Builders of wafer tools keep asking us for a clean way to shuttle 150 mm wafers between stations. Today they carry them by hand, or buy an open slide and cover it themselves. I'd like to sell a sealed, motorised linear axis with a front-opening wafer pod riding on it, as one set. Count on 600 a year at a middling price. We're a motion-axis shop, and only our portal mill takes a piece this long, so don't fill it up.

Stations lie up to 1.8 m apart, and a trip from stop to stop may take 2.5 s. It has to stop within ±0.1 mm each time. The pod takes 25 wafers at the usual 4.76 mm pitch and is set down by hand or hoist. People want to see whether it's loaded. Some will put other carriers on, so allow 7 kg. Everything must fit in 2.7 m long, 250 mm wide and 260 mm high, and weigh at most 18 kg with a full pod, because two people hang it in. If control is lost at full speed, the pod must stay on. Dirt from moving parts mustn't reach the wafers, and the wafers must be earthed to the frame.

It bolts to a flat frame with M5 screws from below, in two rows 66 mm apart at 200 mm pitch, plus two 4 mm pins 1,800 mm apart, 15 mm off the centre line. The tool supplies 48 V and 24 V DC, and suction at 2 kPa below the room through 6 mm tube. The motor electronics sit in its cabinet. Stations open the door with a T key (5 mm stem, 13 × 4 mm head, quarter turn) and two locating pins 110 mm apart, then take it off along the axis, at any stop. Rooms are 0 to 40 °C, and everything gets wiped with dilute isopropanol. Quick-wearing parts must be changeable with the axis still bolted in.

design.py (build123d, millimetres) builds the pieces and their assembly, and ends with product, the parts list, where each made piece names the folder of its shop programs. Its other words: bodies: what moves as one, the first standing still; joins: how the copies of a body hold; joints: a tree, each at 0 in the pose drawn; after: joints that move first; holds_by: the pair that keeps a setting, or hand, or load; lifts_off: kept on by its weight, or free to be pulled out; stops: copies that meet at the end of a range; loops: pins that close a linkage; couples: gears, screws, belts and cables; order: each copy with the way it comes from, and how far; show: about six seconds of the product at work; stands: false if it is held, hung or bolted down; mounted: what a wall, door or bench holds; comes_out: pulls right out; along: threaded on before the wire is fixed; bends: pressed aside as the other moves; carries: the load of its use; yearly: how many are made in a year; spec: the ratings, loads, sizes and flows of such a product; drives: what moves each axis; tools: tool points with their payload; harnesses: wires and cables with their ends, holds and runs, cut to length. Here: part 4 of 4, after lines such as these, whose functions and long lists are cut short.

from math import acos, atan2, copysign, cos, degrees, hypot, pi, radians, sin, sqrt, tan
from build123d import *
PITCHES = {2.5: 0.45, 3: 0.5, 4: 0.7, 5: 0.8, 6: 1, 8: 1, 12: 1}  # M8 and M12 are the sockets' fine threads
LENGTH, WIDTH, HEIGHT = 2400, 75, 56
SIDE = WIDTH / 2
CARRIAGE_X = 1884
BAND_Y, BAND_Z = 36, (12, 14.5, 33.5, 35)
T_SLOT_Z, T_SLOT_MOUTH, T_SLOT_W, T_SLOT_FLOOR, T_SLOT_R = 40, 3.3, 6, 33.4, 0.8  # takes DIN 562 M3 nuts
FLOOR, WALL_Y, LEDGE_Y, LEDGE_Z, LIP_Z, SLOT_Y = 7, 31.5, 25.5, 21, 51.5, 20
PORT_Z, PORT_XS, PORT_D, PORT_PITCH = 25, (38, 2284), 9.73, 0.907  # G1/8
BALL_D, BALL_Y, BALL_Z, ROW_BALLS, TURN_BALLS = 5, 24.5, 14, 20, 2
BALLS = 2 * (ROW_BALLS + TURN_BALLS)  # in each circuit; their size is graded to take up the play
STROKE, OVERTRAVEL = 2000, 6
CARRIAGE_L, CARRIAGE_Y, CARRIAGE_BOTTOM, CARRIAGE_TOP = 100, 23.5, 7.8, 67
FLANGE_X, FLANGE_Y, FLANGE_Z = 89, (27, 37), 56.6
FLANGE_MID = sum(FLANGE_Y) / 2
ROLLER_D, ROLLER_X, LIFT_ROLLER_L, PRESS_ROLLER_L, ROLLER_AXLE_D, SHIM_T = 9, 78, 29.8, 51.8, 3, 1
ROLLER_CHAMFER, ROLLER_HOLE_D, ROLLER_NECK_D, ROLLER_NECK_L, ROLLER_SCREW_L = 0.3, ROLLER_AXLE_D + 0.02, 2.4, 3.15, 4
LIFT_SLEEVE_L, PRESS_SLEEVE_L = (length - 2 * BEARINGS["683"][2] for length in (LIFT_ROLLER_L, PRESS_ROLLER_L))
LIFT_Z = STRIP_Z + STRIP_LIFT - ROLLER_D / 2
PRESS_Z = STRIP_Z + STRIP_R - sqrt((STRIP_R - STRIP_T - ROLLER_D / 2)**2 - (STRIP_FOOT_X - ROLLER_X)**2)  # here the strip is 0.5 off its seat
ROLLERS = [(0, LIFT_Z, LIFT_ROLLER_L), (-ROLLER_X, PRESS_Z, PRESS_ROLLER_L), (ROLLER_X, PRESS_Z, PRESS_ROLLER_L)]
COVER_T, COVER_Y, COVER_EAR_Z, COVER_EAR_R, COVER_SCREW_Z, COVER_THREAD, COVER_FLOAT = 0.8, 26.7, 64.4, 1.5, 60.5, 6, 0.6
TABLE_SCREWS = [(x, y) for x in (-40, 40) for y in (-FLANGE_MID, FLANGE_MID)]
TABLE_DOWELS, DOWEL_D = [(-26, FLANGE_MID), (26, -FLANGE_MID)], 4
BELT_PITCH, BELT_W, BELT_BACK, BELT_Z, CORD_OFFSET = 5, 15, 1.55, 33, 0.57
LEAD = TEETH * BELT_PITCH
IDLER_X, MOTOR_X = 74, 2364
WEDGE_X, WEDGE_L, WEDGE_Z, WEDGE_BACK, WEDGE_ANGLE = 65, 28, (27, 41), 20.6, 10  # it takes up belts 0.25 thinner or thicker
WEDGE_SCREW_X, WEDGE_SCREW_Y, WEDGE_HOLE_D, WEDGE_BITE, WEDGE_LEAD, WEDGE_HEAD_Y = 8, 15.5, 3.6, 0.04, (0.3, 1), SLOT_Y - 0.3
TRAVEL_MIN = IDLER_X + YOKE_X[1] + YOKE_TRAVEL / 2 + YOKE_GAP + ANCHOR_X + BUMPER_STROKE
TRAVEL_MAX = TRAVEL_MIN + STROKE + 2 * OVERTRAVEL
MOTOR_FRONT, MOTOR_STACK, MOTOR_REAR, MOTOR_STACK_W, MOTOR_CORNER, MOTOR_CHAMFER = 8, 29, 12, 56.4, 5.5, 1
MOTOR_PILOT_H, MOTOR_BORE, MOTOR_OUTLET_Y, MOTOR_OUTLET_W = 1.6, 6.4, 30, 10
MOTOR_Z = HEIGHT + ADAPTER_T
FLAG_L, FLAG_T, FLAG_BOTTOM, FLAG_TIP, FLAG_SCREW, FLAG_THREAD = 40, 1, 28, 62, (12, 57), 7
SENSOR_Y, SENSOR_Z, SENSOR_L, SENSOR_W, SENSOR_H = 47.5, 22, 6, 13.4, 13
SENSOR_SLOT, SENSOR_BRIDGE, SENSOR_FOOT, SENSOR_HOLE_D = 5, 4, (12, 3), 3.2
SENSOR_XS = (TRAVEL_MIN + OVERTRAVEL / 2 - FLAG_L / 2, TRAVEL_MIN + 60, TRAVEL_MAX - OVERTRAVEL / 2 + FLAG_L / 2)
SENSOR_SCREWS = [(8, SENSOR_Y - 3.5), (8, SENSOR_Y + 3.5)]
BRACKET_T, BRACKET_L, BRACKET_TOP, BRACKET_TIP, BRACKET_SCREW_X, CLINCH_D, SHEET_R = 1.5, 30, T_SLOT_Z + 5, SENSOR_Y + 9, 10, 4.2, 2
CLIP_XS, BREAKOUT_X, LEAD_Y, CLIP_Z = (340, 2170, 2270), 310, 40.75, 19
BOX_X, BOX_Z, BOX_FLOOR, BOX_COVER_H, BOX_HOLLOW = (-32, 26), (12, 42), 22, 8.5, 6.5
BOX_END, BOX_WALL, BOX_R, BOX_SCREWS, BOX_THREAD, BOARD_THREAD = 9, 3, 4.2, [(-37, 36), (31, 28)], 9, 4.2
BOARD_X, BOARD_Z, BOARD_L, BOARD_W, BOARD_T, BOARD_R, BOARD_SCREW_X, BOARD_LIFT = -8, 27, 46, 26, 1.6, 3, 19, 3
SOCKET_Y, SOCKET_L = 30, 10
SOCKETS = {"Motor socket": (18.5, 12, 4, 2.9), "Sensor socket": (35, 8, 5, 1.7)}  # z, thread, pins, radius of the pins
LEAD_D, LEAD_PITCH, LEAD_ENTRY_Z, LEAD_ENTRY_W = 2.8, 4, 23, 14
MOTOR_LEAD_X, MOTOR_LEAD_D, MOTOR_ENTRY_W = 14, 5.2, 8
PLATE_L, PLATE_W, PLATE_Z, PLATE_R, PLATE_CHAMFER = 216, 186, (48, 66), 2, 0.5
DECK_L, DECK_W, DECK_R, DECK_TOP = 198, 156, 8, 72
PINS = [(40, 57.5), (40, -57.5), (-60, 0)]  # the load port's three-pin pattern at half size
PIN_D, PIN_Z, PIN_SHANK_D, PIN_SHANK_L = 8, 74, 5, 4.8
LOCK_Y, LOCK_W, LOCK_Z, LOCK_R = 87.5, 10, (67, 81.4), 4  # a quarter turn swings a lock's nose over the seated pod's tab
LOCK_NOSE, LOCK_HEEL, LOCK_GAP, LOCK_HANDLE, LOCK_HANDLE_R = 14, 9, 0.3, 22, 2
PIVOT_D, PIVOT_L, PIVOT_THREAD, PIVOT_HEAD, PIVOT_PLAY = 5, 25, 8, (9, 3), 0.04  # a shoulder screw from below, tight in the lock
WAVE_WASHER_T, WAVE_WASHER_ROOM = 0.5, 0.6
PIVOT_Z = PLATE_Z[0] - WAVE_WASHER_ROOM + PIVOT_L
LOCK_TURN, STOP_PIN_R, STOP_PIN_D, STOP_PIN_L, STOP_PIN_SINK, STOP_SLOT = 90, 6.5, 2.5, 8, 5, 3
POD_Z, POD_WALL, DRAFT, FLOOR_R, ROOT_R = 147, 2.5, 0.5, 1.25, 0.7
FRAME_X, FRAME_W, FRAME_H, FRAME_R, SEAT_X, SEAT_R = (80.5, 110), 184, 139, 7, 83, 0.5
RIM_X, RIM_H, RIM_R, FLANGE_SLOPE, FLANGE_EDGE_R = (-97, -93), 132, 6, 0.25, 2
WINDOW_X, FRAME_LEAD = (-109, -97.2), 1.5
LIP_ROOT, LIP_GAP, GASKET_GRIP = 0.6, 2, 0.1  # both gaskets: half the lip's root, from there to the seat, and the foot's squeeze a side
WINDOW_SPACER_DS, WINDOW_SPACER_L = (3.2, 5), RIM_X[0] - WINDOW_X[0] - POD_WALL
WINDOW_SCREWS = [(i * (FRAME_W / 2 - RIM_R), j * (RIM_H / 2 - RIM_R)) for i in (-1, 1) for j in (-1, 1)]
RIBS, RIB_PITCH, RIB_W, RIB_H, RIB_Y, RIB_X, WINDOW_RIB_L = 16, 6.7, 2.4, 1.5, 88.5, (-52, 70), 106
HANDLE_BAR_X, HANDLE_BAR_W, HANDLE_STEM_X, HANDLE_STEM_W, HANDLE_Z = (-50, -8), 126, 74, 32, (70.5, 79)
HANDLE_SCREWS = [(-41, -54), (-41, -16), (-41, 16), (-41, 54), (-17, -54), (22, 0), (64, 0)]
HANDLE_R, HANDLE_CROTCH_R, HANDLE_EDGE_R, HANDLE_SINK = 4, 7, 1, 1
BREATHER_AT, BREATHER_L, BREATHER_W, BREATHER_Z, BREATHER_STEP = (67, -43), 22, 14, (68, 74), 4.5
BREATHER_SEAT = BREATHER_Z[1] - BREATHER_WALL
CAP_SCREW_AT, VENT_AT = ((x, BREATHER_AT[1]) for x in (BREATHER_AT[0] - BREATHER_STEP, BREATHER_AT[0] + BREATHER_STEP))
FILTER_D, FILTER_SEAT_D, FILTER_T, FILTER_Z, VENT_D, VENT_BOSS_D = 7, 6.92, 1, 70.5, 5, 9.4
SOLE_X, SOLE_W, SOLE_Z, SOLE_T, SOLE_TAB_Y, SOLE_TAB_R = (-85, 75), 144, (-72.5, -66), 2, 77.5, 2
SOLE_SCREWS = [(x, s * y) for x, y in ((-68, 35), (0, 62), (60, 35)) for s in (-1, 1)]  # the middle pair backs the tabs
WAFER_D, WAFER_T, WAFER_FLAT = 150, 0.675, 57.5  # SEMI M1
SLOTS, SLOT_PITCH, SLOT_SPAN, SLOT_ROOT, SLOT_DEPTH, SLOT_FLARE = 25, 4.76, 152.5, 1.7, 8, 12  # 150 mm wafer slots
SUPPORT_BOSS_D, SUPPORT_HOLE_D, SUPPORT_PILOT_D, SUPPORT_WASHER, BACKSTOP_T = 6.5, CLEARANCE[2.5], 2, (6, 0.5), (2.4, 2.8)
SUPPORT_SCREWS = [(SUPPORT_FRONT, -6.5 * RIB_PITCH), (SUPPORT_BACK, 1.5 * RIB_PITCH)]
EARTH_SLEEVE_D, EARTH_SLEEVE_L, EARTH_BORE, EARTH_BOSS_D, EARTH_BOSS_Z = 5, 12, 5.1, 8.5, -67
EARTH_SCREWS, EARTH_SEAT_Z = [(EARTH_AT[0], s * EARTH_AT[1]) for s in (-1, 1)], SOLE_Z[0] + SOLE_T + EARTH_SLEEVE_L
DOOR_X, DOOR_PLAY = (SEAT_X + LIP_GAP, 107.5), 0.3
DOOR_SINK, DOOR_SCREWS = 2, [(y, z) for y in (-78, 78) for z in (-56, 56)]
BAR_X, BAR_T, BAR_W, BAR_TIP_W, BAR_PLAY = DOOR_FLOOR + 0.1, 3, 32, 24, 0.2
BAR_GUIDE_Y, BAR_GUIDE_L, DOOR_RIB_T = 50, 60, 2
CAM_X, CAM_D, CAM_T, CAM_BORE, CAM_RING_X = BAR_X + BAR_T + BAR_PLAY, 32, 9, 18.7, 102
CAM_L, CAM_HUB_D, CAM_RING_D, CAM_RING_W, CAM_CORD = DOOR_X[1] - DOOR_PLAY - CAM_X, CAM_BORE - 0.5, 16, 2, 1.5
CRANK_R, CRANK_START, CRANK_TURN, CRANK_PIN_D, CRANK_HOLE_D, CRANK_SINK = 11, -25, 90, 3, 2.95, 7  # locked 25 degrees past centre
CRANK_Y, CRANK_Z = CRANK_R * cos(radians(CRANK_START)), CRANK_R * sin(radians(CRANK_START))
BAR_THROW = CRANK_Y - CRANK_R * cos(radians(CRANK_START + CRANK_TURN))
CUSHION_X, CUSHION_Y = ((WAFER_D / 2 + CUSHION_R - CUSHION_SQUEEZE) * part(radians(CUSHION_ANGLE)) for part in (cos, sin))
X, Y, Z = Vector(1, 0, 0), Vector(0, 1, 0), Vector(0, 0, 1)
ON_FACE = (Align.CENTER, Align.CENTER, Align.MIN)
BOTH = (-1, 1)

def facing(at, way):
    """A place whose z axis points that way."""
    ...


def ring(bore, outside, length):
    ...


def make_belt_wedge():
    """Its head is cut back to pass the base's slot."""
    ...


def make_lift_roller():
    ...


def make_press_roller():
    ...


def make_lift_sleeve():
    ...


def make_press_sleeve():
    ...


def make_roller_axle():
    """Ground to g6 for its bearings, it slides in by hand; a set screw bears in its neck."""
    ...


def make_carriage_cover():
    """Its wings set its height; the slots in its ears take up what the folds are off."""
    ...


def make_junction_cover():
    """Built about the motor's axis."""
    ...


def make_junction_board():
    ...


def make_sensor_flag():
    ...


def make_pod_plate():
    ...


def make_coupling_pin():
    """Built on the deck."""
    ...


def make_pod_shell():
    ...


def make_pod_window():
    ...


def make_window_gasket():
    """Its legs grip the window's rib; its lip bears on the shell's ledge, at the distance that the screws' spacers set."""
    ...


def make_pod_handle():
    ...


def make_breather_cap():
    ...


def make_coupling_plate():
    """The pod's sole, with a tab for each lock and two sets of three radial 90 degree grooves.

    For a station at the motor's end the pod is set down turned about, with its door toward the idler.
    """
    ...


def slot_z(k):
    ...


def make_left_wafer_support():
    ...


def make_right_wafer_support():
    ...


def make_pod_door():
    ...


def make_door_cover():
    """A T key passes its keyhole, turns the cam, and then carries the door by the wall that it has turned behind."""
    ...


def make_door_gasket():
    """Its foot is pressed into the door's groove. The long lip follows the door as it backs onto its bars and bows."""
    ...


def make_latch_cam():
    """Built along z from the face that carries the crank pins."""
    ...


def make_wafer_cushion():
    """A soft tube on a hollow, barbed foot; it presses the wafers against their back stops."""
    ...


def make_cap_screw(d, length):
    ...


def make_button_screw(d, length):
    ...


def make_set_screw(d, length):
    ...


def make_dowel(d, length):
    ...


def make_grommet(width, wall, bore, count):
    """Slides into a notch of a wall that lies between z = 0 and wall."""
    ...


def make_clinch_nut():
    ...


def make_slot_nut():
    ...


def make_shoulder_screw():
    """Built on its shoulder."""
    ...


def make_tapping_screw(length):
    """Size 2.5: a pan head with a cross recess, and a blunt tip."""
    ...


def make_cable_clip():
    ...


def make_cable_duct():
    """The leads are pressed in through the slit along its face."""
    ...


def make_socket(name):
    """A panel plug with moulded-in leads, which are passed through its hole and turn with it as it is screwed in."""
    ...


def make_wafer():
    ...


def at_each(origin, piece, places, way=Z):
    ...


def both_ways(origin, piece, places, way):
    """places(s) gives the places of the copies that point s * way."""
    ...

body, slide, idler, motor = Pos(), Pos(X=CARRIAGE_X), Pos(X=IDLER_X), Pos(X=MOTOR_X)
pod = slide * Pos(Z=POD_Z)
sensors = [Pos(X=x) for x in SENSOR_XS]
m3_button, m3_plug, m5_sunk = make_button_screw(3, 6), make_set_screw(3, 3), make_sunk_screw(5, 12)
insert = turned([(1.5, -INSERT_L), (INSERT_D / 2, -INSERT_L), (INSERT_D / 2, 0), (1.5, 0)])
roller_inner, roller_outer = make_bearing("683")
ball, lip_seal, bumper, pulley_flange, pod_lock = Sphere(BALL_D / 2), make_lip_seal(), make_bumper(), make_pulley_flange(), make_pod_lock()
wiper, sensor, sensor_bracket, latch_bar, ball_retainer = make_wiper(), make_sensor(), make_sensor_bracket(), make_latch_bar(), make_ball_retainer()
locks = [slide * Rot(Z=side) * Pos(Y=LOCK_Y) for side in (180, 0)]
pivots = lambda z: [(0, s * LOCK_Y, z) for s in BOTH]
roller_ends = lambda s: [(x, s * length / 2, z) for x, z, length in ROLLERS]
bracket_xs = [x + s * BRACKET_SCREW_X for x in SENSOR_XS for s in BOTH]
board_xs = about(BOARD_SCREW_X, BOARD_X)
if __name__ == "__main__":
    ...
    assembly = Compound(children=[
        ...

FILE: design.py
        *at_each(slide, make_belt_wedge(), [(s * WEDGE_X, 0, 0) for s in BOTH]),  # Belt wedge
        *at_each(slide, make_cap_screw(3, 20), [(s * WEDGE_X + t * WEDGE_SCREW_X, -WEDGE_SCREW_Y, WEDGE_Z[1]) for s in BOTH for t in BOTH]),  # Wedge screw
        slide * facing((0, 0, LIFT_Z), Y) * make_lift_roller(),  # Lift roller-1
        *at_each(slide, make_press_roller(), [(s * ROLLER_X, 0, PRESS_Z) for s in BOTH], Y),  # Press roller
        slide * facing((0, -LIFT_SLEEVE_L / 2, LIFT_Z), Y) * make_lift_sleeve(),  # Lift sleeve-1
        *at_each(slide, make_press_sleeve(), [(s * ROLLER_X, -PRESS_SLEEVE_L / 2, PRESS_Z) for s in BOTH], Y),  # Press sleeve
        *at_each(slide, make_roller_axle(), [(x, 0, z) for x, z, _ in ROLLERS], Y),  # Roller axle
        *at_each(slide, make_set_screw(3, ROLLER_SCREW_L), [(x, FLANGE_MID, z + ROLLER_NECK_D / 2 + ROLLER_SCREW_L) for x, z, _ in ROLLERS]),  # Roller set screw
        *both_ways(slide, roller_inner, lambda s: roller_ends(-s), Y),  # Roller bearing inner ring
        *both_ways(slide, roller_outer, lambda s: roller_ends(-s), Y),  # Roller bearing outer ring
        *both_ways(slide, ring(3.1, 4.3, SHIM_T), roller_ends, Y),  # Roller shim
        slide * make_carriage_cover(),  # Carriage cover-1
        *both_ways(slide, m3_button, lambda s: [(s * (FLANGE_X + COVER_T), t * FLANGE_MID, COVER_SCREW_Z) for t in BOTH], X),  # Cover screw

        slide * make_pod_plate(),  # Pod plate-1
        *at_each(slide, m5_sunk, [(*at, DECK_TOP) for at in TABLE_SCREWS]),  # Plate screw
        *at_each(slide, make_dowel(4, 10), [(*at, CARRIAGE_TOP - 6) for at in TABLE_DOWELS]),  # Plate dowel
        *at_each(slide, make_coupling_pin(), [(*at, DECK_TOP) for at in PINS]),  # Coupling pin
        *[at * pod_lock for at in locks],  # Pod lock
        *at_each(slide, make_dowel(STOP_PIN_D, STOP_PIN_L), [(0, s * (LOCK_Y - STOP_PIN_R), LOCK_Z[0] + STOP_PIN_SINK) for s in BOTH], -Z),  # Lock stop pin
        *at_each(slide, ring(5.3, 10, LOCK_Z[0] - PLATE_Z[1]), pivots(PLATE_Z[1])),  # Lock washer
        *at_each(slide, ring(5.3, 10, WAVE_WASHER_T), pivots(PIVOT_Z - PIVOT_L)),  # Lock wave washer
        *at_each(slide, make_shoulder_screw(), pivots(PIVOT_Z), -Z),  # Lock screw
        slide * make_sensor_flag(),  # Sensor flag-1
        *at_each(slide, m3_button, [(s * FLAG_SCREW[0], FLAG_SCREW[1], PLATE_Z[0] - FLAG_T) for s in BOTH], -Z),  # Flag screw

        *[at * sensor for at in sensors],  # Sensor
        *[at * sensor_bracket for at in sensors],  # Sensor bracket
        *at_each(body, make_clinch_nut(), [(x + u, y, SENSOR_Z - BRACKET_T) for x in SENSOR_XS for u, y in SENSOR_SCREWS], -Z),  # Sensor nut
        *at_each(body, make_button_screw(3, 8), [(x + u, y, SENSOR_Z + SENSOR_FOOT[1]) for x in SENSOR_XS for u, y in SENSOR_SCREWS]),  # Sensor screw
        *at_each(body, make_button_screw(3, 5), [(x, SIDE + BRACKET_T, T_SLOT_Z) for x in bracket_xs], Y),  # Bracket screw
        *at_each(body, make_slot_nut(), [(x, BAND_Y, T_SLOT_Z) for x in bracket_xs], -Y),  # Slot nut
        *at_each(body, make_cable_clip(), [(x, 0, 0) for x in CLIP_XS]),  # Cable clip
        body * make_cable_duct(),  # Cable duct-1
        motor * facing((BOARD_X, BOX_FLOOR + BOARD_LIFT, BOARD_Z), Y) * make_junction_board(),  # Junction board-1
        *at_each(motor, ring(2.7, 5, BOARD_LIFT), [(x, BOX_FLOOR, BOARD_Z) for x in board_xs], Y),  # Board spacer
        *at_each(motor, make_cap_screw(2.5, 8), [(x, BOX_FLOOR + BOARD_LIFT + BOARD_T, BOARD_Z) for x in board_xs], Y),  # Board screw
        facing((LENGTH, SOCKET_Y, SOCKETS["Motor socket"][0]), X) * make_socket("Motor socket"),  # Motor socket-1
        facing((LENGTH, SOCKET_Y, SOCKETS["Sensor socket"][0]), X) * make_socket("Sensor socket"),  # Sensor socket-1
        motor * facing((BOX_X[0], LEAD_Y, LEAD_ENTRY_Z), -X) * Rot(Z=90) * make_grommet(LEAD_ENTRY_W, BOX_END, LEAD_D, len(SENSOR_XS)),  # Sensor grommet-1
        motor * Pos(MOTOR_LEAD_X, LEAD_Y, BOX_Z[1]) * make_grommet(MOTOR_ENTRY_W, BOX_WALL, MOTOR_LEAD_D, 1),  # Motor grommet-1
        motor * make_junction_cover(),  # Junction cover-1
        *at_each(motor, make_button_screw(3, 16), [(x, SIDE + BOX_COVER_H, z) for x, z in BOX_SCREWS], Y),  # Junction screw

        pod * make_pod_shell(),  # Pod shell-1
        pod * make_pod_window(),  # Pod window-1
        pod * facing((RIM_X[0] - LIP_GAP, 0, 0), X) * make_window_gasket(),  # Window gasket-1
        *at_each(pod, insert, [(RIM_X[1], *at) for at in WINDOW_SCREWS], X),  # Window insert
        *at_each(pod, ring(*WINDOW_SPACER_DS, WINDOW_SPACER_L), [(RIM_X[0], *at) for at in WINDOW_SCREWS], -X),  # Window spacer
        *at_each(pod, make_button_screw(3, 16), [(WINDOW_X[0], *at) for at in WINDOW_SCREWS], -X),  # Window screw
        pod * make_pod_handle(),  # Pod handle-1
        pod * Pos(*BREATHER_AT) * make_breather_cap(),  # Breather cap-1
        pod * Pos(*VENT_AT, FILTER_Z) * Cylinder(FILTER_D / 2, FILTER_T, align=ON_FACE),  # Breather filter-1
        *at_each(pod, insert, [*[(*at, HANDLE_Z[1] - POD_WALL) for at in HANDLE_SCREWS], (*CAP_SCREW_AT, BREATHER_SEAT)]),  # Roof insert
        *at_each(pod, m3_button, [*[(*at, HANDLE_Z[1] - HANDLE_SINK) for at in HANDLE_SCREWS], (*CAP_SCREW_AT, BREATHER_Z[1])]),  # Roof screw
        pod * make_coupling_plate(),  # Coupling plate-1
        *at_each(pod, insert, [(*at, SOLE_Z[0] + SOLE_T) for at in SOLE_SCREWS], -Z),  # Sole insert
        *at_each(pod, m3_button, [(*at, SOLE_Z[0]) for at in SOLE_SCREWS], -Z),  # Sole screw
        pod * make_left_wafer_support(),  # Left wafer support-1
        pod * make_right_wafer_support(),  # Right wafer support-1
        *both_ways(pod, ring(SUPPORT_HOLE_D, *SUPPORT_WASHER), lambda s: [(x, s * RIB_Y, z) for x, z in SUPPORT_SCREWS], Y),  # Sealing washer
        *both_ways(pod, make_tapping_screw(10), lambda s: [(x, s * (RIB_Y + SUPPORT_WASHER[1]), z) for x, z in SUPPORT_SCREWS], Y),  # Support screw
        *at_each(pod, ring(SUPPORT_HOLE_D, EARTH_SLEEVE_D, EARTH_SLEEVE_L), [(*at, SOLE_Z[0] + SOLE_T) for at in EARTH_SCREWS]),  # Earthing sleeve
        *at_each(pod, make_tapping_screw(20), [(*at, SOLE_Z[0]) for at in EARTH_SCREWS], -Z),  # Earthing screw
        *at_each(pod, make_wafer(), [(0, 0, slot_z(k) - SLOT_ROOT / 2 - 0.02) for k in range(SLOTS)]),  # Wafer

        pod * make_pod_door(),  # Pod door-1
        pod * make_door_cover(),  # Door cover-1
        pod * facing((DOOR_X[0], 0, 0), -X) * make_door_gasket(),  # Door gasket-1
        *at_each(pod, make_wafer_cushion(), [(0, s * CUSHION_Y, 0) for s in BOTH]),  # Wafer cushion
        *at_each(pod, insert, [(DOOR_X[1] - DOOR_SINK, *at) for at in DOOR_SCREWS], X),  # Door insert
        *at_each(pod, m3_button, [(FRAME_X[1] - DOOR_SINK, *at) for at in DOOR_SCREWS], X),  # Door screw
        pod * facing((CAM_X, 0, 0), X) * make_latch_cam(),  # Latch cam-1
        pod * facing((CAM_RING_X, 0, 0), X) * Torus((CAM_RING_D + CAM_CORD) / 2, CAM_CORD / 2),  # Cam O-ring-1
        *at_each(pod, make_dowel(CRANK_PIN_D, CRANK_SINK + BAR_T), [(CAM_X + CRANK_SINK, s * CRANK_Y, s * CRANK_Z) for s in (1, -1)], -X),  # Crank pin
        *[pod * facing((BAR_X, 0, 0), X) * Rot(Z=side) * latch_bar for side in (0, 180)],  # Latch bar
    ])


def made(material, finish, **more):
    return {"material": material, "finish": finish, **more}


def bought(name, finish="stainless steel", **more):
    return {"bought": name, "finish": finish, **more}


def stud(d, pitch, start, end):
    return [{"male": True, "d": d, "pitch": pitch, "from": [0, 0, start], "to": [0, 0, end]}]


def these(piece, *numbers):
    return [f"{piece}-{n}" for n in numbers]


def every(piece, count):
    return these(piece, *range(1, count + 1))


def rings(bearing, number=1):
    return [f"{bearing} bearing {which} ring-{number}" for which in ("inner", "outer")]


def put(copies, way=None, travel=30, **more):
    step = {"put": [copies] if isinstance(copies, str) else copies, **more}
    return step if way is None else {**step, "from": list(way), "travel": travel}


def fill(first, count, way, travel=30):
    """Steps that feed both circuits, ball by ball."""
    return [put(these("Ball", n, BALLS + n), way, travel) for n in range(first, first + count, 1 if count > 0 else -1)]


def roller_group(n, piece):
    return {"group": f"roller {n}", "steps": [put(piece), put(rings("Roller", n), Y), put(ROLLER_SLEEVES[n - 1], -Y, 60), put(rings("Roller", n + 3), -Y),
                                              put(f"Roller shim-{n}", -Y), put(f"Roller shim-{n + 3}", Y)]}


EXTRUDED, MILLED = made("aluminium 6063-T6", "anodised aluminium"), made("aluminium 6061-T6", "anodised aluminium")
TURNED, SHEET, RACEWAY = (made(f"stainless steel {grade}", "stainless steel") for grade in ("303", "304", "440C"))
PULLEY, ACETAL = made("steel C45", "nickel", set=True), made("acetal (POM)", "white plastic")
TINT = "#c4620e"
AMBER, BLACK = made("PC", f"{TINT} translucent plastic"), made("PC", "black plastic")
# Charge leaves the wafers by the supports, the earthing screws, the sole and the coupling pins, and goes on through the plate, its dowels,
# the carriage, the balls and the base to the host's frame; the seats on this way are masked when the pieces are anodised.
SUPPORT, SOLE = made("PEEK ESD", "black plastic"), made("PC ESD", "black plastic")
GASKET = made("rubber FKM", f"{TINT} rubber")  # 55 Shore A
MADE = {
    "Base": {**EXTRUDED, "set": True,
             "threads": [{"male": False, "d": PORT_D, "pitch": PORT_PITCH, "from": [x, -BAND_Y, PORT_Z], "to": [x, -WALL_Y, PORT_Z]} for x in PORT_XS]},
    "Base raceway": RACEWAY, "Idler block": MILLED, "Stop block": MILLED, "Bumper": made("rubber PU", "black rubber"),
    "Sealing strip": made("stainless steel 430", "stainless steel", flexible=True),
    "Strip clamp": SHEET,
    "Idler yoke": MILLED, "Idler axle": TURNED, "Idler spacer": TURNED, "Idler sleeve": TURNED, "Idler pulley": PULLEY, "Pulley flange": SHEET,
    "Drive block": MILLED, "Motor flange": MILLED, "Drive shaft": TURNED, "Drive pulley": PULLEY, "Upper spacer": TURNED, "Lower spacer": TURNED,
    "Coupling hub": MILLED, "Coupling disc": ACETAL, "Ball retainer": SHEET,
    "Carriage": EXTRUDED, "Carriage raceway": RACEWAY, "Return cap": ACETAL, "Return guide": ACETAL, "Lip seal": made("rubber NBR", "black rubber"),
    "Wiper": made("rubber NBR", "black rubber"), "Wiper plate": SHEET, "Near belt anchor": MILLED, "Far belt anchor": MILLED, "Belt wedge": MILLED,
    "Lift roller": ACETAL, "Press roller": ACETAL, "Lift sleeve": SHEET, "Press sleeve": SHEET, "Roller axle": TURNED, "Carriage cover": SHEET,
    "Pod plate": made("aluminium 6061-T6", "black anodised"), "Coupling pin": TURNED,
    "Pod lock": made("aluminium 6061-T6", "dark grey anodised"),
    "Sensor flag": SHEET, "Sensor bracket": SHEET, "Junction board": made("FR4", "green plastic"), "Junction cover": MILLED,
    "Pod shell": AMBER, "Pod window": AMBER, "Window gasket": GASKET,
    "Pod handle": BLACK, "Breather cap": BLACK, "Coupling plate": SOLE, "Left wafer support": SUPPORT, "Right wafer support": SUPPORT,
    "Pod door": AMBER, "Door cover": AMBER, "Door gasket": GASKET, "Wafer cushion": made("TPE", "grey rubber"),
    "Latch cam": ACETAL, "Latch bar": made("acetal (POM)", f"{TINT} plastic"),
    "Near bumper holder": MILLED, "Far bumper holder": MILLED, "Hatch cover": SHEET,
}
STEPPER = "stepper motor NEMA 23 with plug-in leads, 57 x 49, two-phase 4 A 1.3 mH 14 W, 1.2 N m"
BOUGHT = {
    "Magnet strip": bought("flexible magnet strip 4 x 1.5, self-adhesive", "black rubber", grams=49),
    "Suction fitting": bought("push-in fitting G1/8 for 6 mm tube", "stainless steel", grams=12, threads=stud(PORT_D, PORT_PITCH, 0, WALL_Y - BAND_Y)),
    "Timing belt": bought("timing belt HTD 5M-15, 931 teeth, polyurethane with steel cords", "white rubber", material="rubber PU", grams=280),
    "Motor front cap": bought(STEPPER, "aluminium", grams=60), "Motor stator": bought(STEPPER, "black paint", grams=480),
    "Motor rear cap": bought(STEPPER, "aluminium", grams=60), "Motor shaft": bought(STEPPER, "blackened steel", grams=17),
    **{f"{place} bearing {which} ring": bought(f"BEARING {size}") for which in ("inner", "outer")
       for place, size in (("Roller", 683), ("Idler", 686), ("Lower", 698), ("Upper", 6801))},
    "Ball": bought("BALL 5"), "Roller shim": bought("bearing spacer 3 x 4.3 x 1", grams=0.05),
    "Pulley key": bought("parallel key DIN 6885 A 3x3x12", grams=1), "Circlip": bought("circlip DIN 471 8x0.8", flexible=True, grams=0.2),
    "Snap ring": bought("circlip for bores 21x1, without lugs", flexible=True, grams=0.7),
    "Strip screw": bought("flanged button head screw M6x12", grams=4, threads=stud(6, 1, 0, -12)),
    "Grease nipple": bought("grease nipple M3", grams=0.5, threads=stud(3, 0.5, 0, -3)),
    "Lock screw": bought("shoulder screw 5 x 25, M4", grams=6, threads=stud(4, PITCHES[4], 0, -PIVOT_THREAD)),
    "Lock washer": bought("NYLON M5", "black plastic"), "Strip shim": bought("shim ring 6 x 8 x 0.25", grams=0.05),
    "Sensor": bought("slotted optical sensor, 5 mm slot, 24 V 15 mA, NPN, with lead", "black plastic", grams=3),
    "Sensor nut": bought("CLINCH M3", material="stainless steel 420"),  # the hardened kind, for stainless sheet
    "Slot nut": bought("square nut DIN 562 M3", grams=0.3, threads=[{"male": False, "d": 3, "pitch": 0.5, "from": [0, 0, 0], "to": [0, 0, 1.8]}]),
    "Cable clip": bought("self-adhesive cable clip 5.6", "grey plastic", material="PA6", grams=0.5),
    "Cable duct": bought("self-adhesive slit cable duct 9.5 x 8.5", "light grey plastic", material="PVC", grams=60),
    "Sensor grommet": bought("slide-in cable grommet, 3 x 2.8", "black rubber", material="rubber EPDM", grams=1),
    "Motor grommet": bought(f"slide-in cable grommet, {MOTOR_LEAD_D}", "black rubber", material="rubber EPDM", grams=0.3),
    "Board spacer": bought("nylon spacer 2.7 x 5 x 3", "white plastic", material="PA6", grams=0.1),
    "Motor socket": bought("panel connector M12 with leads, 4 power pins, 50 V 6 A", "nickel", grams=14, threads=stud(12, 1, 0, -SOCKET_L)),
    "Sensor socket": bought("panel connector M8 with leads, 5 pins, 30 V 1.5 A", "nickel", grams=6, threads=stud(8, 1, 0, -SOCKET_L)),
    "Breather filter": bought("porous PTFE filter disc 7 x 1", "white plastic", material="PTFE", grams=0.1),
    "Wafer": bought("silicon wafer 150 mm", "dark grey", grams=27.5, prop=True),
    "Cam O-ring": bought("ORING 16x1.5", "black rubber"), "Window spacer": bought("spacer 3.2 x 5 x 9.5", grams=0.9),
    "Support screw": bought("thread-forming screw for plastics 2.5x10, A2", grams=0.5, threads=stud(2.5, -1.12, 0, -10)),
    "Earthing screw": bought("thread-forming screw for plastics 2.5x20, A2", grams=0.8, threads=stud(2.5, -1.12, 0, -20)),
    "Earthing sleeve": bought("spacer 2.7 x 5 x 12", grams=1.3),
    "Sealing washer": bought("NYLON M2.5", "black plastic"),
    "Crank pin": bought("grooved pin ISO 8745 3x10", grams=0.6),  # its grooved half, which grips in the cam, is drawn plain
    **{f"{place} insert": bought("INSERT M3x4", "brass") for place in ("Window", "Roof", "Sole", "Door")},
    **{piece: bought(size) for piece, size in {
        "Side screw": "ISO10642 M5x12", "Axle set screw": "ISO4026 M4x8", "Block dowel": "ISO2338 3x10",
        "Tension screw": "ISO4762 M3x40", "Yoke washer": "ISO7089 M4", "Yoke screw": "ISO4762 M4x20", "Block screw": "ISO4762 M4x55",
        "Flange screw": "ISO4762 M4x16", "Roller set screw": "ISO4026 M3x4", "Hub screw": "ISO4762 M3x12", "Motor screw": "ISO4762 M4x55",
        "Return cap screw": "ISO4762 M2.5x20", "Grease plug": "ISO4026 M3x3", "Anchor screw": "ISO10642 M4x12", "Wedge screw": "ISO4762 M3x20",
        "Cover screw": "ISO7380 M3x6", "Plate screw": "ISO10642 M5x12", "Plate dowel": "ISO2338 4x10", "Lock stop pin": "ISO2338 2.5x8", "Lock wave washer": "DIN137 M5",
        "Flag screw": "ISO7380 M3x6", "Sensor screw": "ISO7380 M3x8", "Bracket screw": "ISO7380 M3x5", "Board screw": "ISO4762 M2.5x8",
        "Junction screw": "ISO7380 M3x16", "Window screw": "ISO7380 M3x16", "Roof screw": "ISO7380 M3x6", "Sole screw": "ISO7380 M3x6",
        "Door screw": "ISO7380 M3x6", "Hatch screw": "ISO7380 M3x6"}.items()},
}
ROLLER_BODIES = {"lift roller": "Lift roller-1", "near roller": "Press roller-1", "far roller": "Press roller-2"}
ROLLER_SLEEVES = ["Lift sleeve-1", *every("Press sleeve", 2)]
LOCKS = {"right lock": 1, "left lock": 2}
LOCKS_OPEN, LOCKS_SHUT = (dict.fromkeys(LOCKS, angle) for angle in (LOCK_TURN, 0))
POD_LIFT, DOOR_STROKE = 60, 70
TRAVEL = [TRAVEL_MIN - CARRIAGE_X, TRAVEL_MAX - CARRIAGE_X]
CAM_AT = Vector(CARRIAGE_X + CAM_X, 0, POD_Z)
RUN_TORQUE, HOLD_TORQUE, TOP_SPEED = 0.8, 1.2, 1000  # N m at 800 rpm on 48 V, and at rest; mm/s
RUN_FORCE, HOLD_FORCE = (round(2000 * pi * torque / LEAD) for torque in (RUN_TORQUE, HOLD_TORQUE))
PAYLOAD_KG, ACCELERATION, DRAG = 8, 3, 10  # on the plate; m/s2; N of seals, wipers and rollers
MOVING_KG = {"carriage": 0.9, "pod plate": 1.3, "belt": 0.3, "rotor, coupling and pulleys": 0.3}
THRUST = round((PAYLOAD_KG + sum(MOVING_KG.values())) * ACCELERATION + DRAG)  # 42 N of the motor's 67
BELT_TENSION, LATCH_FORCE = 137, 40  # N in each run; N along each bar while its lead-in draws the door shut

# Supplies, all from the host tool, whose stop button brakes the motor and then cuts the driver (stop category 1):
#   48 V two-phase microstepping driver, 4 A a phase: Motor socket, harness Motor, the motor's two windings.
#   The controller counts steps from the home sensor and starts to brake 167 before either end of the stroke; limit sensors and bumpers are the backstop.
#   24 V, 60 mA: Sensor socket, harness Controller, the junction board's fuse and diode, harness Sensors, the near limit,
#   home and far limit sensors, whose open collectors return the same way to the controller's inputs.
SIGNALS = ("NEAR", "HOME", "FAR")
M8_PINS = {"brown": 1, "blue": 3, "white": 2, "black": 4, "grey": 5}  # IEC 61076-2-104: supply on 1 and 3
SENSOR_CORES = [(("VS", "1", "brown"), (signal, "2", "black"), ("0V", "3", "blue")) for signal in SIGNALS]
LEAD_ZS = [LEAD_ENTRY_Z + k * LEAD_PITCH for k in (-1, 0, 1)]


def socket_leads(piece, **more):
    return {"on": f"{piece}-1", "by": "lead", "at": [MOTOR_X + BOX_X[1], SOCKET_Y, SOCKETS[piece][0]], "out": -X, **more}


# Nothing is soldered on the axis: the sockets' leads are crimped on the bench, get their housings once the sockets are in, and plug into motor and board.
HARNESSES = [
    {"name": "Motor", "after": "Motor grommet-1",
     "ends": {"motor": {"on": "Motor front cap-1", "by": "Nano-Fit 2x2", "at": [MOTOR_X + MOTOR_LEAD_X, MOTOR_OUTLET_Y, MOTOR_Z + MOTOR_FRONT / 2],
                        "out": Y, "row": X, "fitted_in_place": True},
              "socket": socket_leads("Motor socket", row=Y, pitch=1.8)},
     "holds": {"g": {"by": "Motor grommet-1", "at": [MOTOR_X + MOTOR_LEAD_X, LEAD_Y, BOX_Z[1] + BOX_WALL / 2], "along": -Z}},
     "runs": [{"via": ["motor", 35, "g"], "cover": "sleeve"}, ["g", 35, "socket"]],
     "wires": [[net, f"motor.{n}", f"socket.{n}", f"AWG20 {colour}", 4]
               for n, (net, colour) in enumerate((("A+", "black"), ("A-", "green"), ("B+", "red"), ("B-", "blue")), 1)]},
    {"name": "Controller", "after": "Motor grommet-1",
     "ends": {"board": {"board": "Junction board-1", "ref": "J1", "fitted_in_place": True}, "socket": socket_leads("Sensor socket", row=Y, pitch=0.9)},
     "runs": [["board", 34, "socket"]],
     "wires": [[net, f"board.{n}", f"socket.{M8_PINS[colour]}", f"AWG28 {colour}", 0.06] for n, (net, colour) in enumerate(zip(("+24V", "0V", *SIGNALS), M8_PINS), 1)]},
    {"name": "Sensors", "after": "Motor grommet-1",
     "ends": {**{f"s{n}": {"on": f"Sensor-{n}", "by": "lead", "at": [x + SENSOR_FOOT[0], SENSOR_Y, SENSOR_Z + SENSOR_FOOT[1] / 2], "out": X} for n, x in enumerate(SENSOR_XS, 1)},
              **{f"k{n}": {"by": "strip", "at": [MOTOR_X + BOX_X[0] + 3.5, LEAD_Y, z], "along": X} for n, z in enumerate(LEAD_ZS, 1)},
              **{f"j{n}": {"board": "Junction board-1", "ref": f"J{n + 1}", "keyed": "marker sleeve"} for n in (1, 2, 3)}},
     "holds": {"y": {"at": [BREAKOUT_X, LEAD_Y, CLIP_Z], "along": X},
               **{f"c{n}": {"by": f"Cable clip-{n}", "at": [x, LEAD_Y, CLIP_Z], "along": X} for n, x in enumerate(CLIP_XS, 1)},
               **{f"g{n}": {"by": "Sensor grommet-1", "at": [MOTOR_X + BOX_X[0] - BOX_END / 2, LEAD_Y, z], "along": X} for n, z in enumerate(LEAD_ZS, 1)}},
     "runs": [["s1", 131, [SENSOR_XS[1], SENSOR_Y, CLIP_Z - 3], "y", CLIP_XS[0] - BREAKOUT_X, "c1"], ["s2", 52, "y"],
              {"via": ["c1", CLIP_XS[1] - CLIP_XS[0] + 1, "c2"], "in": "Cable duct-1"}, ["c2", 103, [SENSOR_XS[2], LEAD_Y, CLIP_Z - 4], "c3"],
              ["c3", 59, "g1", 8, "k1", 22, "j1"], ["c3", 59, "g2", 8, "k2", 23, "j2"], ["s3", 100, "g3", 8, "k3", 24, "j3"]],
     "cables": [{"kind": "3x0.09 sensor cable", "d": LEAD_D, "from": f"s{n}", "to": f"k{n}",
                 "cores": [[net, pin, pin, colour, 0.03] for net, pin, colour in cores]} for n, cores in enumerate(SENSOR_CORES, 1)],
     "wires": [[net, f"k{n}.{pin}", f"j{n}.{pin}", f"AWG28 {colour}", 0.03] for n, cores in enumerate(SENSOR_CORES, 1) for net, pin, colour in cores]},
]

product = {
    "name": "Cleanroom belt axis with wafer pod",
    "yearly": 600,
    "pieces": {**{name: {"folder": name.lower().replace(" ", "_"), **how} for name, how in MADE.items()}, **BOUGHT},

    "bodies": {
        "frame": ["Base-1"],
        "carriage": ["Carriage-1", *every("Carriage raceway", 2), *every("Ball", 2 * BALLS), *every("Return cap", 2), *every("Return guide", 4),
                     *every("Ball retainer", 2), *every("Wiper", 4), *every("Wiper plate", 2), *every("Return cap screw", 8),
                     *every("Lip seal", 2), *every("Grease nipple", 2), *every("Grease plug", 4), *every("Roller set screw", 3), *ROLLER_SLEEVES,
                     "Near belt anchor-1", "Far belt anchor-1", *every("Anchor screw", 4), *every("Belt wedge", 2), *every("Wedge screw", 4),
                     *every("Roller axle", 3), *every("Roller bearing inner ring", 6), *every("Roller shim", 6), "Carriage cover-1", *every("Cover screw", 4),
                     "Pod plate-1", *every("Plate screw", 4), *every("Plate dowel", 2), *every("Coupling pin", 3),
                     *every("Lock washer", 2), *every("Lock wave washer", 2), "Sensor flag-1", *every("Flag screw", 2)],
        **{name: [f"Pod lock-{n}", f"Lock stop pin-{n}", f"Lock screw-{n}"] for name, n in LOCKS.items()},
        "pod": ["Pod shell-1", "Pod window-1", "Window gasket-1", *every("Window insert", 4), *every("Window spacer", 4), *every("Window screw", 4),
                "Pod handle-1", "Breather cap-1", "Breather filter-1", *every("Roof insert", 8), *every("Roof screw", 8),
                "Coupling plate-1", *every("Sole insert", 6), *every("Sole screw", 6), "Left wafer support-1", "Right wafer support-1",
                *every("Sealing washer", 4), *every("Support screw", 4), *every("Earthing sleeve", 2), *every("Earthing screw", 2), *every("Wafer", SLOTS)],
        "drive pulley": ["Drive shaft-1", "Pulley key-1", "Drive pulley-1", *these("Pulley flange", 3, 4), "Upper spacer-1", "Lower spacer-1",
                         "Upper bearing inner ring-1", "Lower bearing inner ring-1", "Circlip-1", "Coupling disc-1", "Coupling hub-1", "Hub screw-1", "Motor shaft-1"],
        "idler": ["Idler pulley-1", *these("Pulley flange", 1, 2), *every("Idler bearing outer ring", 2)],
        **{name: [piece, *these("Roller bearing outer ring", n, n + 3)] for n, (name, piece) in enumerate(ROLLER_BODIES.items(), 1)},
        "door": ["Pod door-1", "Door cover-1", "Door gasket-1", *every("Wafer cushion", 2), *every("Door insert", 4), *every("Door screw", 4)],
        "cam": ["Latch cam-1", "Cam O-ring-1", *every("Crank pin", 2)],
        "left bar": ["Latch bar-1"],
        "right bar": ["Latch bar-2"],
    },
    # The screws of the carriage, the pod plate, the locks, the yoke and the clamp hub are set with a low-outgassing thread locker, which is not listed
    "joins": [
        *[[copy, "Base-1", "crimp"] for copy in every("Base raceway", 2)],
        *[[copy, "Base-1", "glue"] for copy in [*every("Magnet strip", 2), *every("Cable clip", len(CLIP_XS)), "Cable duct-1"]],
        *[["Sealing strip-1", copy, "magnet"] for copy in every("Magnet strip", 2)],
        *[[copy, "Base-1", "press"] for copy in every("Block dowel", 2)],
        ["Bumper-1", "Near bumper holder-1", "press"], ["Near bumper holder-1", "Idler block-1", "press"],
        ["Bumper-2", "Far bumper holder-1", "press"], ["Far bumper holder-1", "Stop block-1", "press"],
        *[[copy, "Idler pulley-1", "press"] for copy in every("Idler bearing outer ring", 2)],
        *[["Idler pulley-1", copy, "stake"] for copy in these("Pulley flange", 1, 2)],
        *[["Drive pulley-1", copy, "stake"] for copy in these("Pulley flange", 3, 4)],
        ["Upper bearing outer ring-1", "Motor flange-1", "press"],
        ["Coupling hub-1", "Motor shaft-1", "clamp"],
        *[[copy, "Carriage-1", "glue"] for copy in every("Carriage raceway", 2) + every("Grease plug", 4)],  # the raceways with conductive epoxy
        *[[copy, "Carriage-1", "press"] for copy in every("Lip seal", 2) + every("Return cap", 2) + every("Plate dowel", 2)],
        *[[copy, piece, "press"] for n, piece in enumerate(ROLLER_BODIES.values(), 1) for copy in these("Roller bearing outer ring", n, n + 3)],
        *[[copy, f"Sensor bracket-{n}", "press"] for n in (1, 2, 3) for copy in these("Sensor nut", 2 * n - 1, 2 * n)],
        *[[copy, "Pod plate-1", "press"] for copy in every("Coupling pin", 3)],
        *[[copy, "Pod shell-1", "press"] for copy in every("Window insert", 4) + every("Roof insert", 8) + every("Sole insert", 6)],
        *[[f"Lock stop pin-{n}", f"Pod lock-{n}", "press"] for n in LOCKS.values()],
        *[[copy, "Pod door-1", "press"] for copy in [*every("Door insert", 4), *every("Wafer cushion", 2), "Door gasket-1"]],
        ["Breather filter-1", "Pod shell-1", "press"], ["Window gasket-1", "Pod window-1", "press"],
        *[[copy, "Pod shell-1", "glue"] for copy in every("Earthing sleeve", 2)],  # which seals them in the floor
        *[[copy, "Latch cam-1", "press"] for copy in every("Crank pin", 2)],
    ],
    "joints": [
        {"name": "travel", "type": "slide", "on": "frame", "moves": "carriage", "at": [CARRIAGE_X, 0, BALL_Z], "axis": X, "range": TRAVEL},
        {"name": "drive pulley", "type": "hinge", "on": "frame", "moves": "drive pulley", "at": [MOTOR_X, 0, BELT_Z], "axis": Z},
        {"name": "idler", "type": "hinge", "on": "frame", "moves": "idler", "at": [IDLER_X, 0, BELT_Z], "axis": Z},
        *[{"name": name, "type": "hinge", "on": "carriage", "moves": name, "at": [CARRIAGE_X + x, 0, z], "axis": Y} for name, (x, z, _) in zip(ROLLER_BODIES, ROLLERS)],
        {"name": "pod", "type": "slide", "on": "carriage", "moves": "pod", "at": [CARRIAGE_X, 0, PIN_Z], "axis": Z, "range": [0, POD_LIFT],
         "lifts_off": True, "comes_out": True, "after": LOCKS_OPEN},
        *[{"name": name, "type": "hinge", "on": "carriage", "moves": name, "at": [CARRIAGE_X, s * LOCK_Y, LOCK_Z[0]], "axis": Z, "range": [0, LOCK_TURN],
           "holds_by": [f"Lock wave washer-{n}", f"Lock screw-{n}"]} for s, (name, n) in zip(BOTH, LOCKS.items())],
        {"name": "door", "type": "slide", "on": "pod", "moves": "door", "at": CAM_AT, "axis": X, "range": [0, DOOR_STROKE], "comes_out": True, "after": {"latch": CRANK_TURN}},
        {"name": "latch", "type": "hinge", "on": "door", "moves": "cam", "at": CAM_AT, "axis": X, "range": [0, CRANK_TURN], "holds_by": ["Cam O-ring-1", "Door cover-1"]},
        {"name": "left bar", "type": "slide", "on": "door", "moves": "left bar", "at": CAM_AT + BAR_GUIDE_Y * Y, "axis": Y},
        {"name": "right bar", "type": "slide", "on": "door", "moves": "right bar", "at": CAM_AT - BAR_GUIDE_Y * Y, "axis": -Y},
    ],
    "stops": [
        {"joint": "travel", "at": TRAVEL[0], "between": ["Carriage-1", "Bumper-1"]},
        {"joint": "travel", "at": TRAVEL[1], "between": ["Carriage-1", "Bumper-2"]},
        {"joint": "pod", "at": 0, "between": ["Coupling plate-1", "Coupling pin-1"]},
        *[{"joint": name, "at": angle, "between": [f"Lock stop pin-{n}", "Pod plate-1"]} for name, n in LOCKS.items() for angle in (0, LOCK_TURN)],
        {"joint": "door", "at": 0, "between": ["Door gasket-1", "Pod shell-1"]},
        *[{"joint": "latch", "at": angle, "between": ["Crank pin-1", "Latch bar-1"]} for angle in (0, CRANK_TURN)],
    ],
    "loops": [{"between": [bar, "cam"], "type": "slot", "along": Z, "at": CAM_AT + s * Vector(0, CRANK_Y, CRANK_Z) - 1.5 * X, "axis": X}
              for s, bar in ((1, "left bar"), (-1, "right bar"))],
    "couples": [
        {"follows": "drive pulley", "drive": "travel", "ratio": 360 / LEAD, "between": ["Drive pulley-1", "Far belt anchor-1"], "belt": "Timing belt-1"},
        *[{"follows": name, "drive": "travel", "ratio": way * 360 / (pi * ROLLER_D), "between": [piece, "Sealing strip-1"], "friction": True}
          for (name, piece), way in zip(ROLLER_BODIES.items(), (-1, 1, 1))],  # the strip stands still: one roller runs under it, two on it
        {"follows": "idler", "drive": "drive pulley", "between": ["Idler pulley-1", "Drive pulley-1"], "belt": "Timing belt-1"},
    ],
    # Only the rollers touch the strip: the carriage passes under the wave that they carry along
    "bends": [["Sealing strip-1", piece] for piece in ("Carriage-1", *ROLLER_BODIES.values())],
    "drives": [{"joint": "travel", "by": ["Motor stator-1", "Motor shaft-1"], "rated": RUN_FORCE, "peak": HOLD_FORCE, "speed": TOP_SPEED, "brake": False}],
    "tools": [{"on": "Pod plate-1", "at": [CARRIAGE_X, 0, DECK_TOP], "payload_kg": PAYLOAD_KG}],
    "carries": [{"on": ["Pod plate-1"], "newtons": 10 * PAYLOAD_KG}],
    "harnesses": HARNESSES,
    "stands": False,
    "mounted": ["Base-1"],
    "order": [
        # The lips are rolled down on the raceways, and both grooves are then ground in one pass; the carriage's likewise, once they are bonded
        put("Base-1"), put(every("Base raceway", 2), X, LENGTH), put(every("Magnet strip", 2), Z),
        put(every("Slot nut", 4), -X, 255), put(these("Slot nut", 5, 6), X, 150),

        *[roller_group(n, piece) for n, piece in enumerate(ROLLER_BODIES.values(), 1)],
        {"group": "carriage", "steps": [
            put("Carriage-1"), put("Carriage raceway-1", Y), put("Carriage raceway-2", -Y), put(every("Lip seal", 2), X, 110),
            put("Grease plug-1", -Y), put("Grease plug-2", Y), put(these("Grease plug", 3, 4), -Z), put(every("Grease nipple", 2), Z), put(every("Plate dowel", 2), Z),
            put(these("Return guide", 1, 2), -X), *fill(BALLS - 1, TURN_BALLS, -X), put("Return cap-1", -X),
            *fill(BALLS - TURN_BALLS, -ROW_BALLS, X, 110), *fill(1, ROW_BALLS, X, 110),
            put(these("Return guide", 3, 4), X), *fill(ROW_BALLS + 1, TURN_BALLS, X), put("Return cap-2", X),
            put("Ball retainer-1", Y), put("Ball retainer-2", -Y),
            put(these("Wiper", 1, 2), -X), put("Wiper plate-1", -X), put(every("Return cap screw", 4), -X),
            put(these("Wiper", 3, 4), X), put("Wiper plate-2", X), put(these("Return cap screw", 5, 6, 7, 8), X),
            put("Near belt anchor-1", -X, 60), put("Far belt anchor-1", X, 60), put(every("Anchor screw", 4), Z),
            put("@roller 1", Z), put("Roller axle-1", Y, 80), put("Roller set screw-1", Z)]},
        put("@carriage", X, 560),

        {"group": "idler pulley", "steps": [
            put("Idler pulley-1"), put("Pulley flange-1", -Z), put("Pulley flange-2", Z), put(rings("Idler", 1), -Z), put("Idler sleeve-1", Z),
            put(rings("Idler", 2), Z), put("Idler spacer-1", -Z), put("Idler spacer-2", Z)]},
        {"group": "idler", "steps": [put("Idler yoke-1"), put("@idler pulley", X, 40), put("Idler axle-1", Z, 50), put("Axle set screw-1", Y)]},
        {"group": "near stop", "steps": [put("Idler block-1"), put("Near bumper holder-1", X), put("Bumper-1", X, 50)]},
        put("@idler", -X, 100), put("@near stop", -X, 140),
        {"group": "far stop", "steps": [put("Stop block-1"), put("Far bumper holder-1", -X), put("Bumper-2", -X, 50)]},
        put("@far stop", X, 90), put(these("Side screw", 1, 2), -Y), put(these("Side screw", 3, 4), Y),

        put(every("Block dowel", 2), X), put("Drive block-1", X), put(every("Block screw", 4), X, 100),
        {"group": "drive pulley", "steps": [put("Drive pulley-1"), put("Pulley flange-3", -Z), put("Pulley flange-4", Z)]},
        {"group": "drive", "steps": [
            put("Motor flange-1"), put(rings("Upper"), Z), put("Snap ring-1", Z), put("Drive shaft-1", Z, 60), put("Upper spacer-1", -Z, 40), put("Pulley key-1", X),
            put("@drive pulley", -Z, 40), put("Lower spacer-1", -Z), put(rings("Lower"), -Z), put("Circlip-1", -Z)]},
        put("@drive", Z, 60), put(every("Flange screw", 4), Z),

        # The belt's two ends are fed in at the hatch, one on each side of the pulley, and drawn on until the bight is seen to lie between its flanges
        put("Timing belt-1", in_place="threaded"), put(every("Belt wedge", 2), Z, 50), put(every("Wedge screw", 4), Z, 50),
        put(every("Tension screw", 2), -X, 50), put(every("Yoke washer", 2), Z, 40), put(every("Yoke screw", 2), Z, 60),
        put("Hatch cover-1", X), put(every("Hatch screw", 2), X),

        put("Sealing strip-1", Z), put("@roller 2", Z), put("@roller 3", Z), put(these("Roller axle", 2, 3), Y, 80), put(these("Roller set screw", 2, 3), Z),
        put("Carriage cover-1", Z), put(these("Cover screw", 1, 2), -X), put(these("Cover screw", 3, 4), X),
        put(every("Strip shim", 2), Z), put(every("Strip clamp", 2), Z), put(every("Strip screw", 4), Z),

        {"group": "motor", "steps": [put([f"Motor {part}-1" for part in ("front cap", "stator", "rear cap", "shaft")]), put("Coupling hub-1", -Z), put("Hub screw-1", X)]},
        put("Coupling disc-1", Z), put("@motor", Z), put(every("Motor screw", 4), Z, 70),
        put(every("Suction fitting", 2), -Y),

        *[{"group": f"bracket {n}", "steps": [put(f"Sensor bracket-{n}"), put(these("Sensor nut", 2 * n - 1, 2 * n), -Z)]} for n in (1, 2, 3)],
        *[put(f"@bracket {n}", Y) for n in (1, 2, 3)], put(every("Bracket screw", 6), Y), put(every("Sensor", 3), Y), put(every("Sensor screw", 6), Z),
        put(every("Cable clip", len(CLIP_XS)), Y), put("Cable duct-1", Y), put("Motor socket-1", X), put("Sensor socket-1", X),
        put(every("Board spacer", 2), Y), put("Junction board-1", Y), put(every("Board screw", 2), Y),
        put(["Sensor grommet-1", "Motor grommet-1"], Y), put("Junction cover-1", Y), put(every("Junction screw", 2), Y),

        {"group": "plate", "steps": [put("Pod plate-1"), put(every("Coupling pin", 3), Z), put("Sensor flag-1", -Z), put(every("Flag screw", 2), -Z)]},
        put("@plate", Z, 50), put(every("Plate screw", 4), Z),

        {"group": "window", "steps": [put("Pod window-1"), put("Window gasket-1", X)]},
        {"group": "pod", "steps": [
            put("Pod shell-1"), put(every("Window insert", 4), -X), put(every("Roof insert", 8), Z), put(every("Sole insert", 6), -Z),
            put("Right wafer support-1", X, 170), put("Left wafer support-1", X, 170),
            put(these("Sealing washer", 1, 2), -Y), put(these("Sealing washer", 3, 4), Y),
            put(these("Support screw", 1, 2), -Y), put(these("Support screw", 3, 4), Y),
            put(every("Earthing sleeve", 2), -Z), put(every("Window spacer", 4), -X), put("@window", -X), put(every("Window screw", 4), -X),
            put("Breather filter-1", Z), put(["Pod handle-1", "Breather cap-1"], Z), put(every("Roof screw", 8), Z),
            put("Coupling plate-1", -Z), put(every("Sole screw", 6), -Z), put(every("Earthing screw", 2), -Z), put(every("Wafer", SLOTS), X, 190)]},
        {"group": "cam", "steps": [put("Latch cam-1"), put(every("Crank pin", 2), -X), put("Cam O-ring-1", X)]},
        {"group": "door", "steps": [
            put("Pod door-1"), put(every("Door insert", 4), X), put("Door gasket-1", -X), put(every("Wafer cushion", 2), -X),
            put("Latch bar-1", Y, 90), put("Latch bar-2", -Y, 90)]},
        # The door is finished on the bench, put in with its bars drawn back, and locked by turning the cam
        {"group": "shut pod", "steps": [
            put("@door"), put("@pod", -X, 50, aside={"Latch bar-1": -BAR_THROW * Y, "Latch bar-2": BAR_THROW * Y}),
            put("@cam", X), put("Door cover-1", X), put(every("Door screw", 4), X)]},
        put(every("Lock washer", 2), Z), put("@shut pod", Z),
        *[{"group": name, "steps": [put(f"Pod lock-{n}"), put(f"Lock stop pin-{n}", -Z)]} for name, n in LOCKS.items()],
        *[put(f"@{name}", turn={"at": [CARRIAGE_X, s * LOCK_Y, 0], "axis": Z, "angle": LOCK_TURN}, path=[STOP_SLOT * Z, s * LOCK_HANDLE * Y])
          for s, name in zip(BOTH, LOCKS)],
        put(every("Lock wave washer", 2), -Z), put(every("Lock screw", 2), -Z, 36),
    ],
    "show": [
        {"move": LOCKS_OPEN, "seconds": 0.2}, {"move": {"pod": POD_LIFT}, "seconds": 0.4},
        {"move": {"pod": 0}, "seconds": 0.4}, {"move": LOCKS_SHUT, "seconds": 0.2},
        {"move": {"travel": TRAVEL[0] + OVERTRAVEL}, "seconds": 2.1},
        {"move": {"latch": CRANK_TURN}, "seconds": 0.2}, {"move": {"door": DOOR_STROKE}, "seconds": 0.4},
        {"move": {"door": 0}, "seconds": 0.4}, {"move": {"latch": 0}, "seconds": 0.2},
        {"move": {"travel": TRAVEL[1] - OVERTRAVEL}, "seconds": 2.4}, {"move": {"travel": 0}, "seconds": 0.7},
    ],
    "spec": {
        "grams": 15400,  # an estimate, with the pod and 25 wafers
        "size": [LENGTH + SOCKET_L, PLATE_W, POD_Z + HANDLE_Z[1] + 1],
        "wafer": WAFER_D,
        "range_c": [0, 40],
        "volts": 48,
        "watts": 85,
        "work": [{"drive": "travel", "by": "motor", "out": "travel", "travel": TRAVEL_MAX - TRAVEL_MIN, "newtons": THRUST, "rated": RUN_FORCE},
                 {"drive": "latch", "by": "hand", "out": "left bar", "travel": round(BAR_THROW, 1), "newtons": LATCH_FORCE}],
        "loads": [{"on": "Idler pulley-1", "newtons": 2 * BELT_TENSION, "way": X, "at": [IDLER_X, 0, BELT_Z]},
                  {"on": "Drive pulley-1", "newtons": 2 * BELT_TENSION, "way": -X, "at": [MOTOR_X, 0, BELT_Z]},
                  {"joint": "drive pulley", "newton_metres": HOLD_TORQUE}],
        # The air is drawn out, at 0.02 bar under the room's pressure, and enters through the gaps along the strip
        "flows": [{"of": "air", "bar": 0.02, "in": [LENGTH / 2, 0, BELT_Z], "out": [x, -BAND_Y - 17, PORT_Z], "bore": 4} for x in PORT_XS],
        "mates": [["Motor flange-1", "NEMA 23 mount"], ["Base-1", "G1/8"], ["Left wafer support-1", "wafer slots 150"]],
    },
}
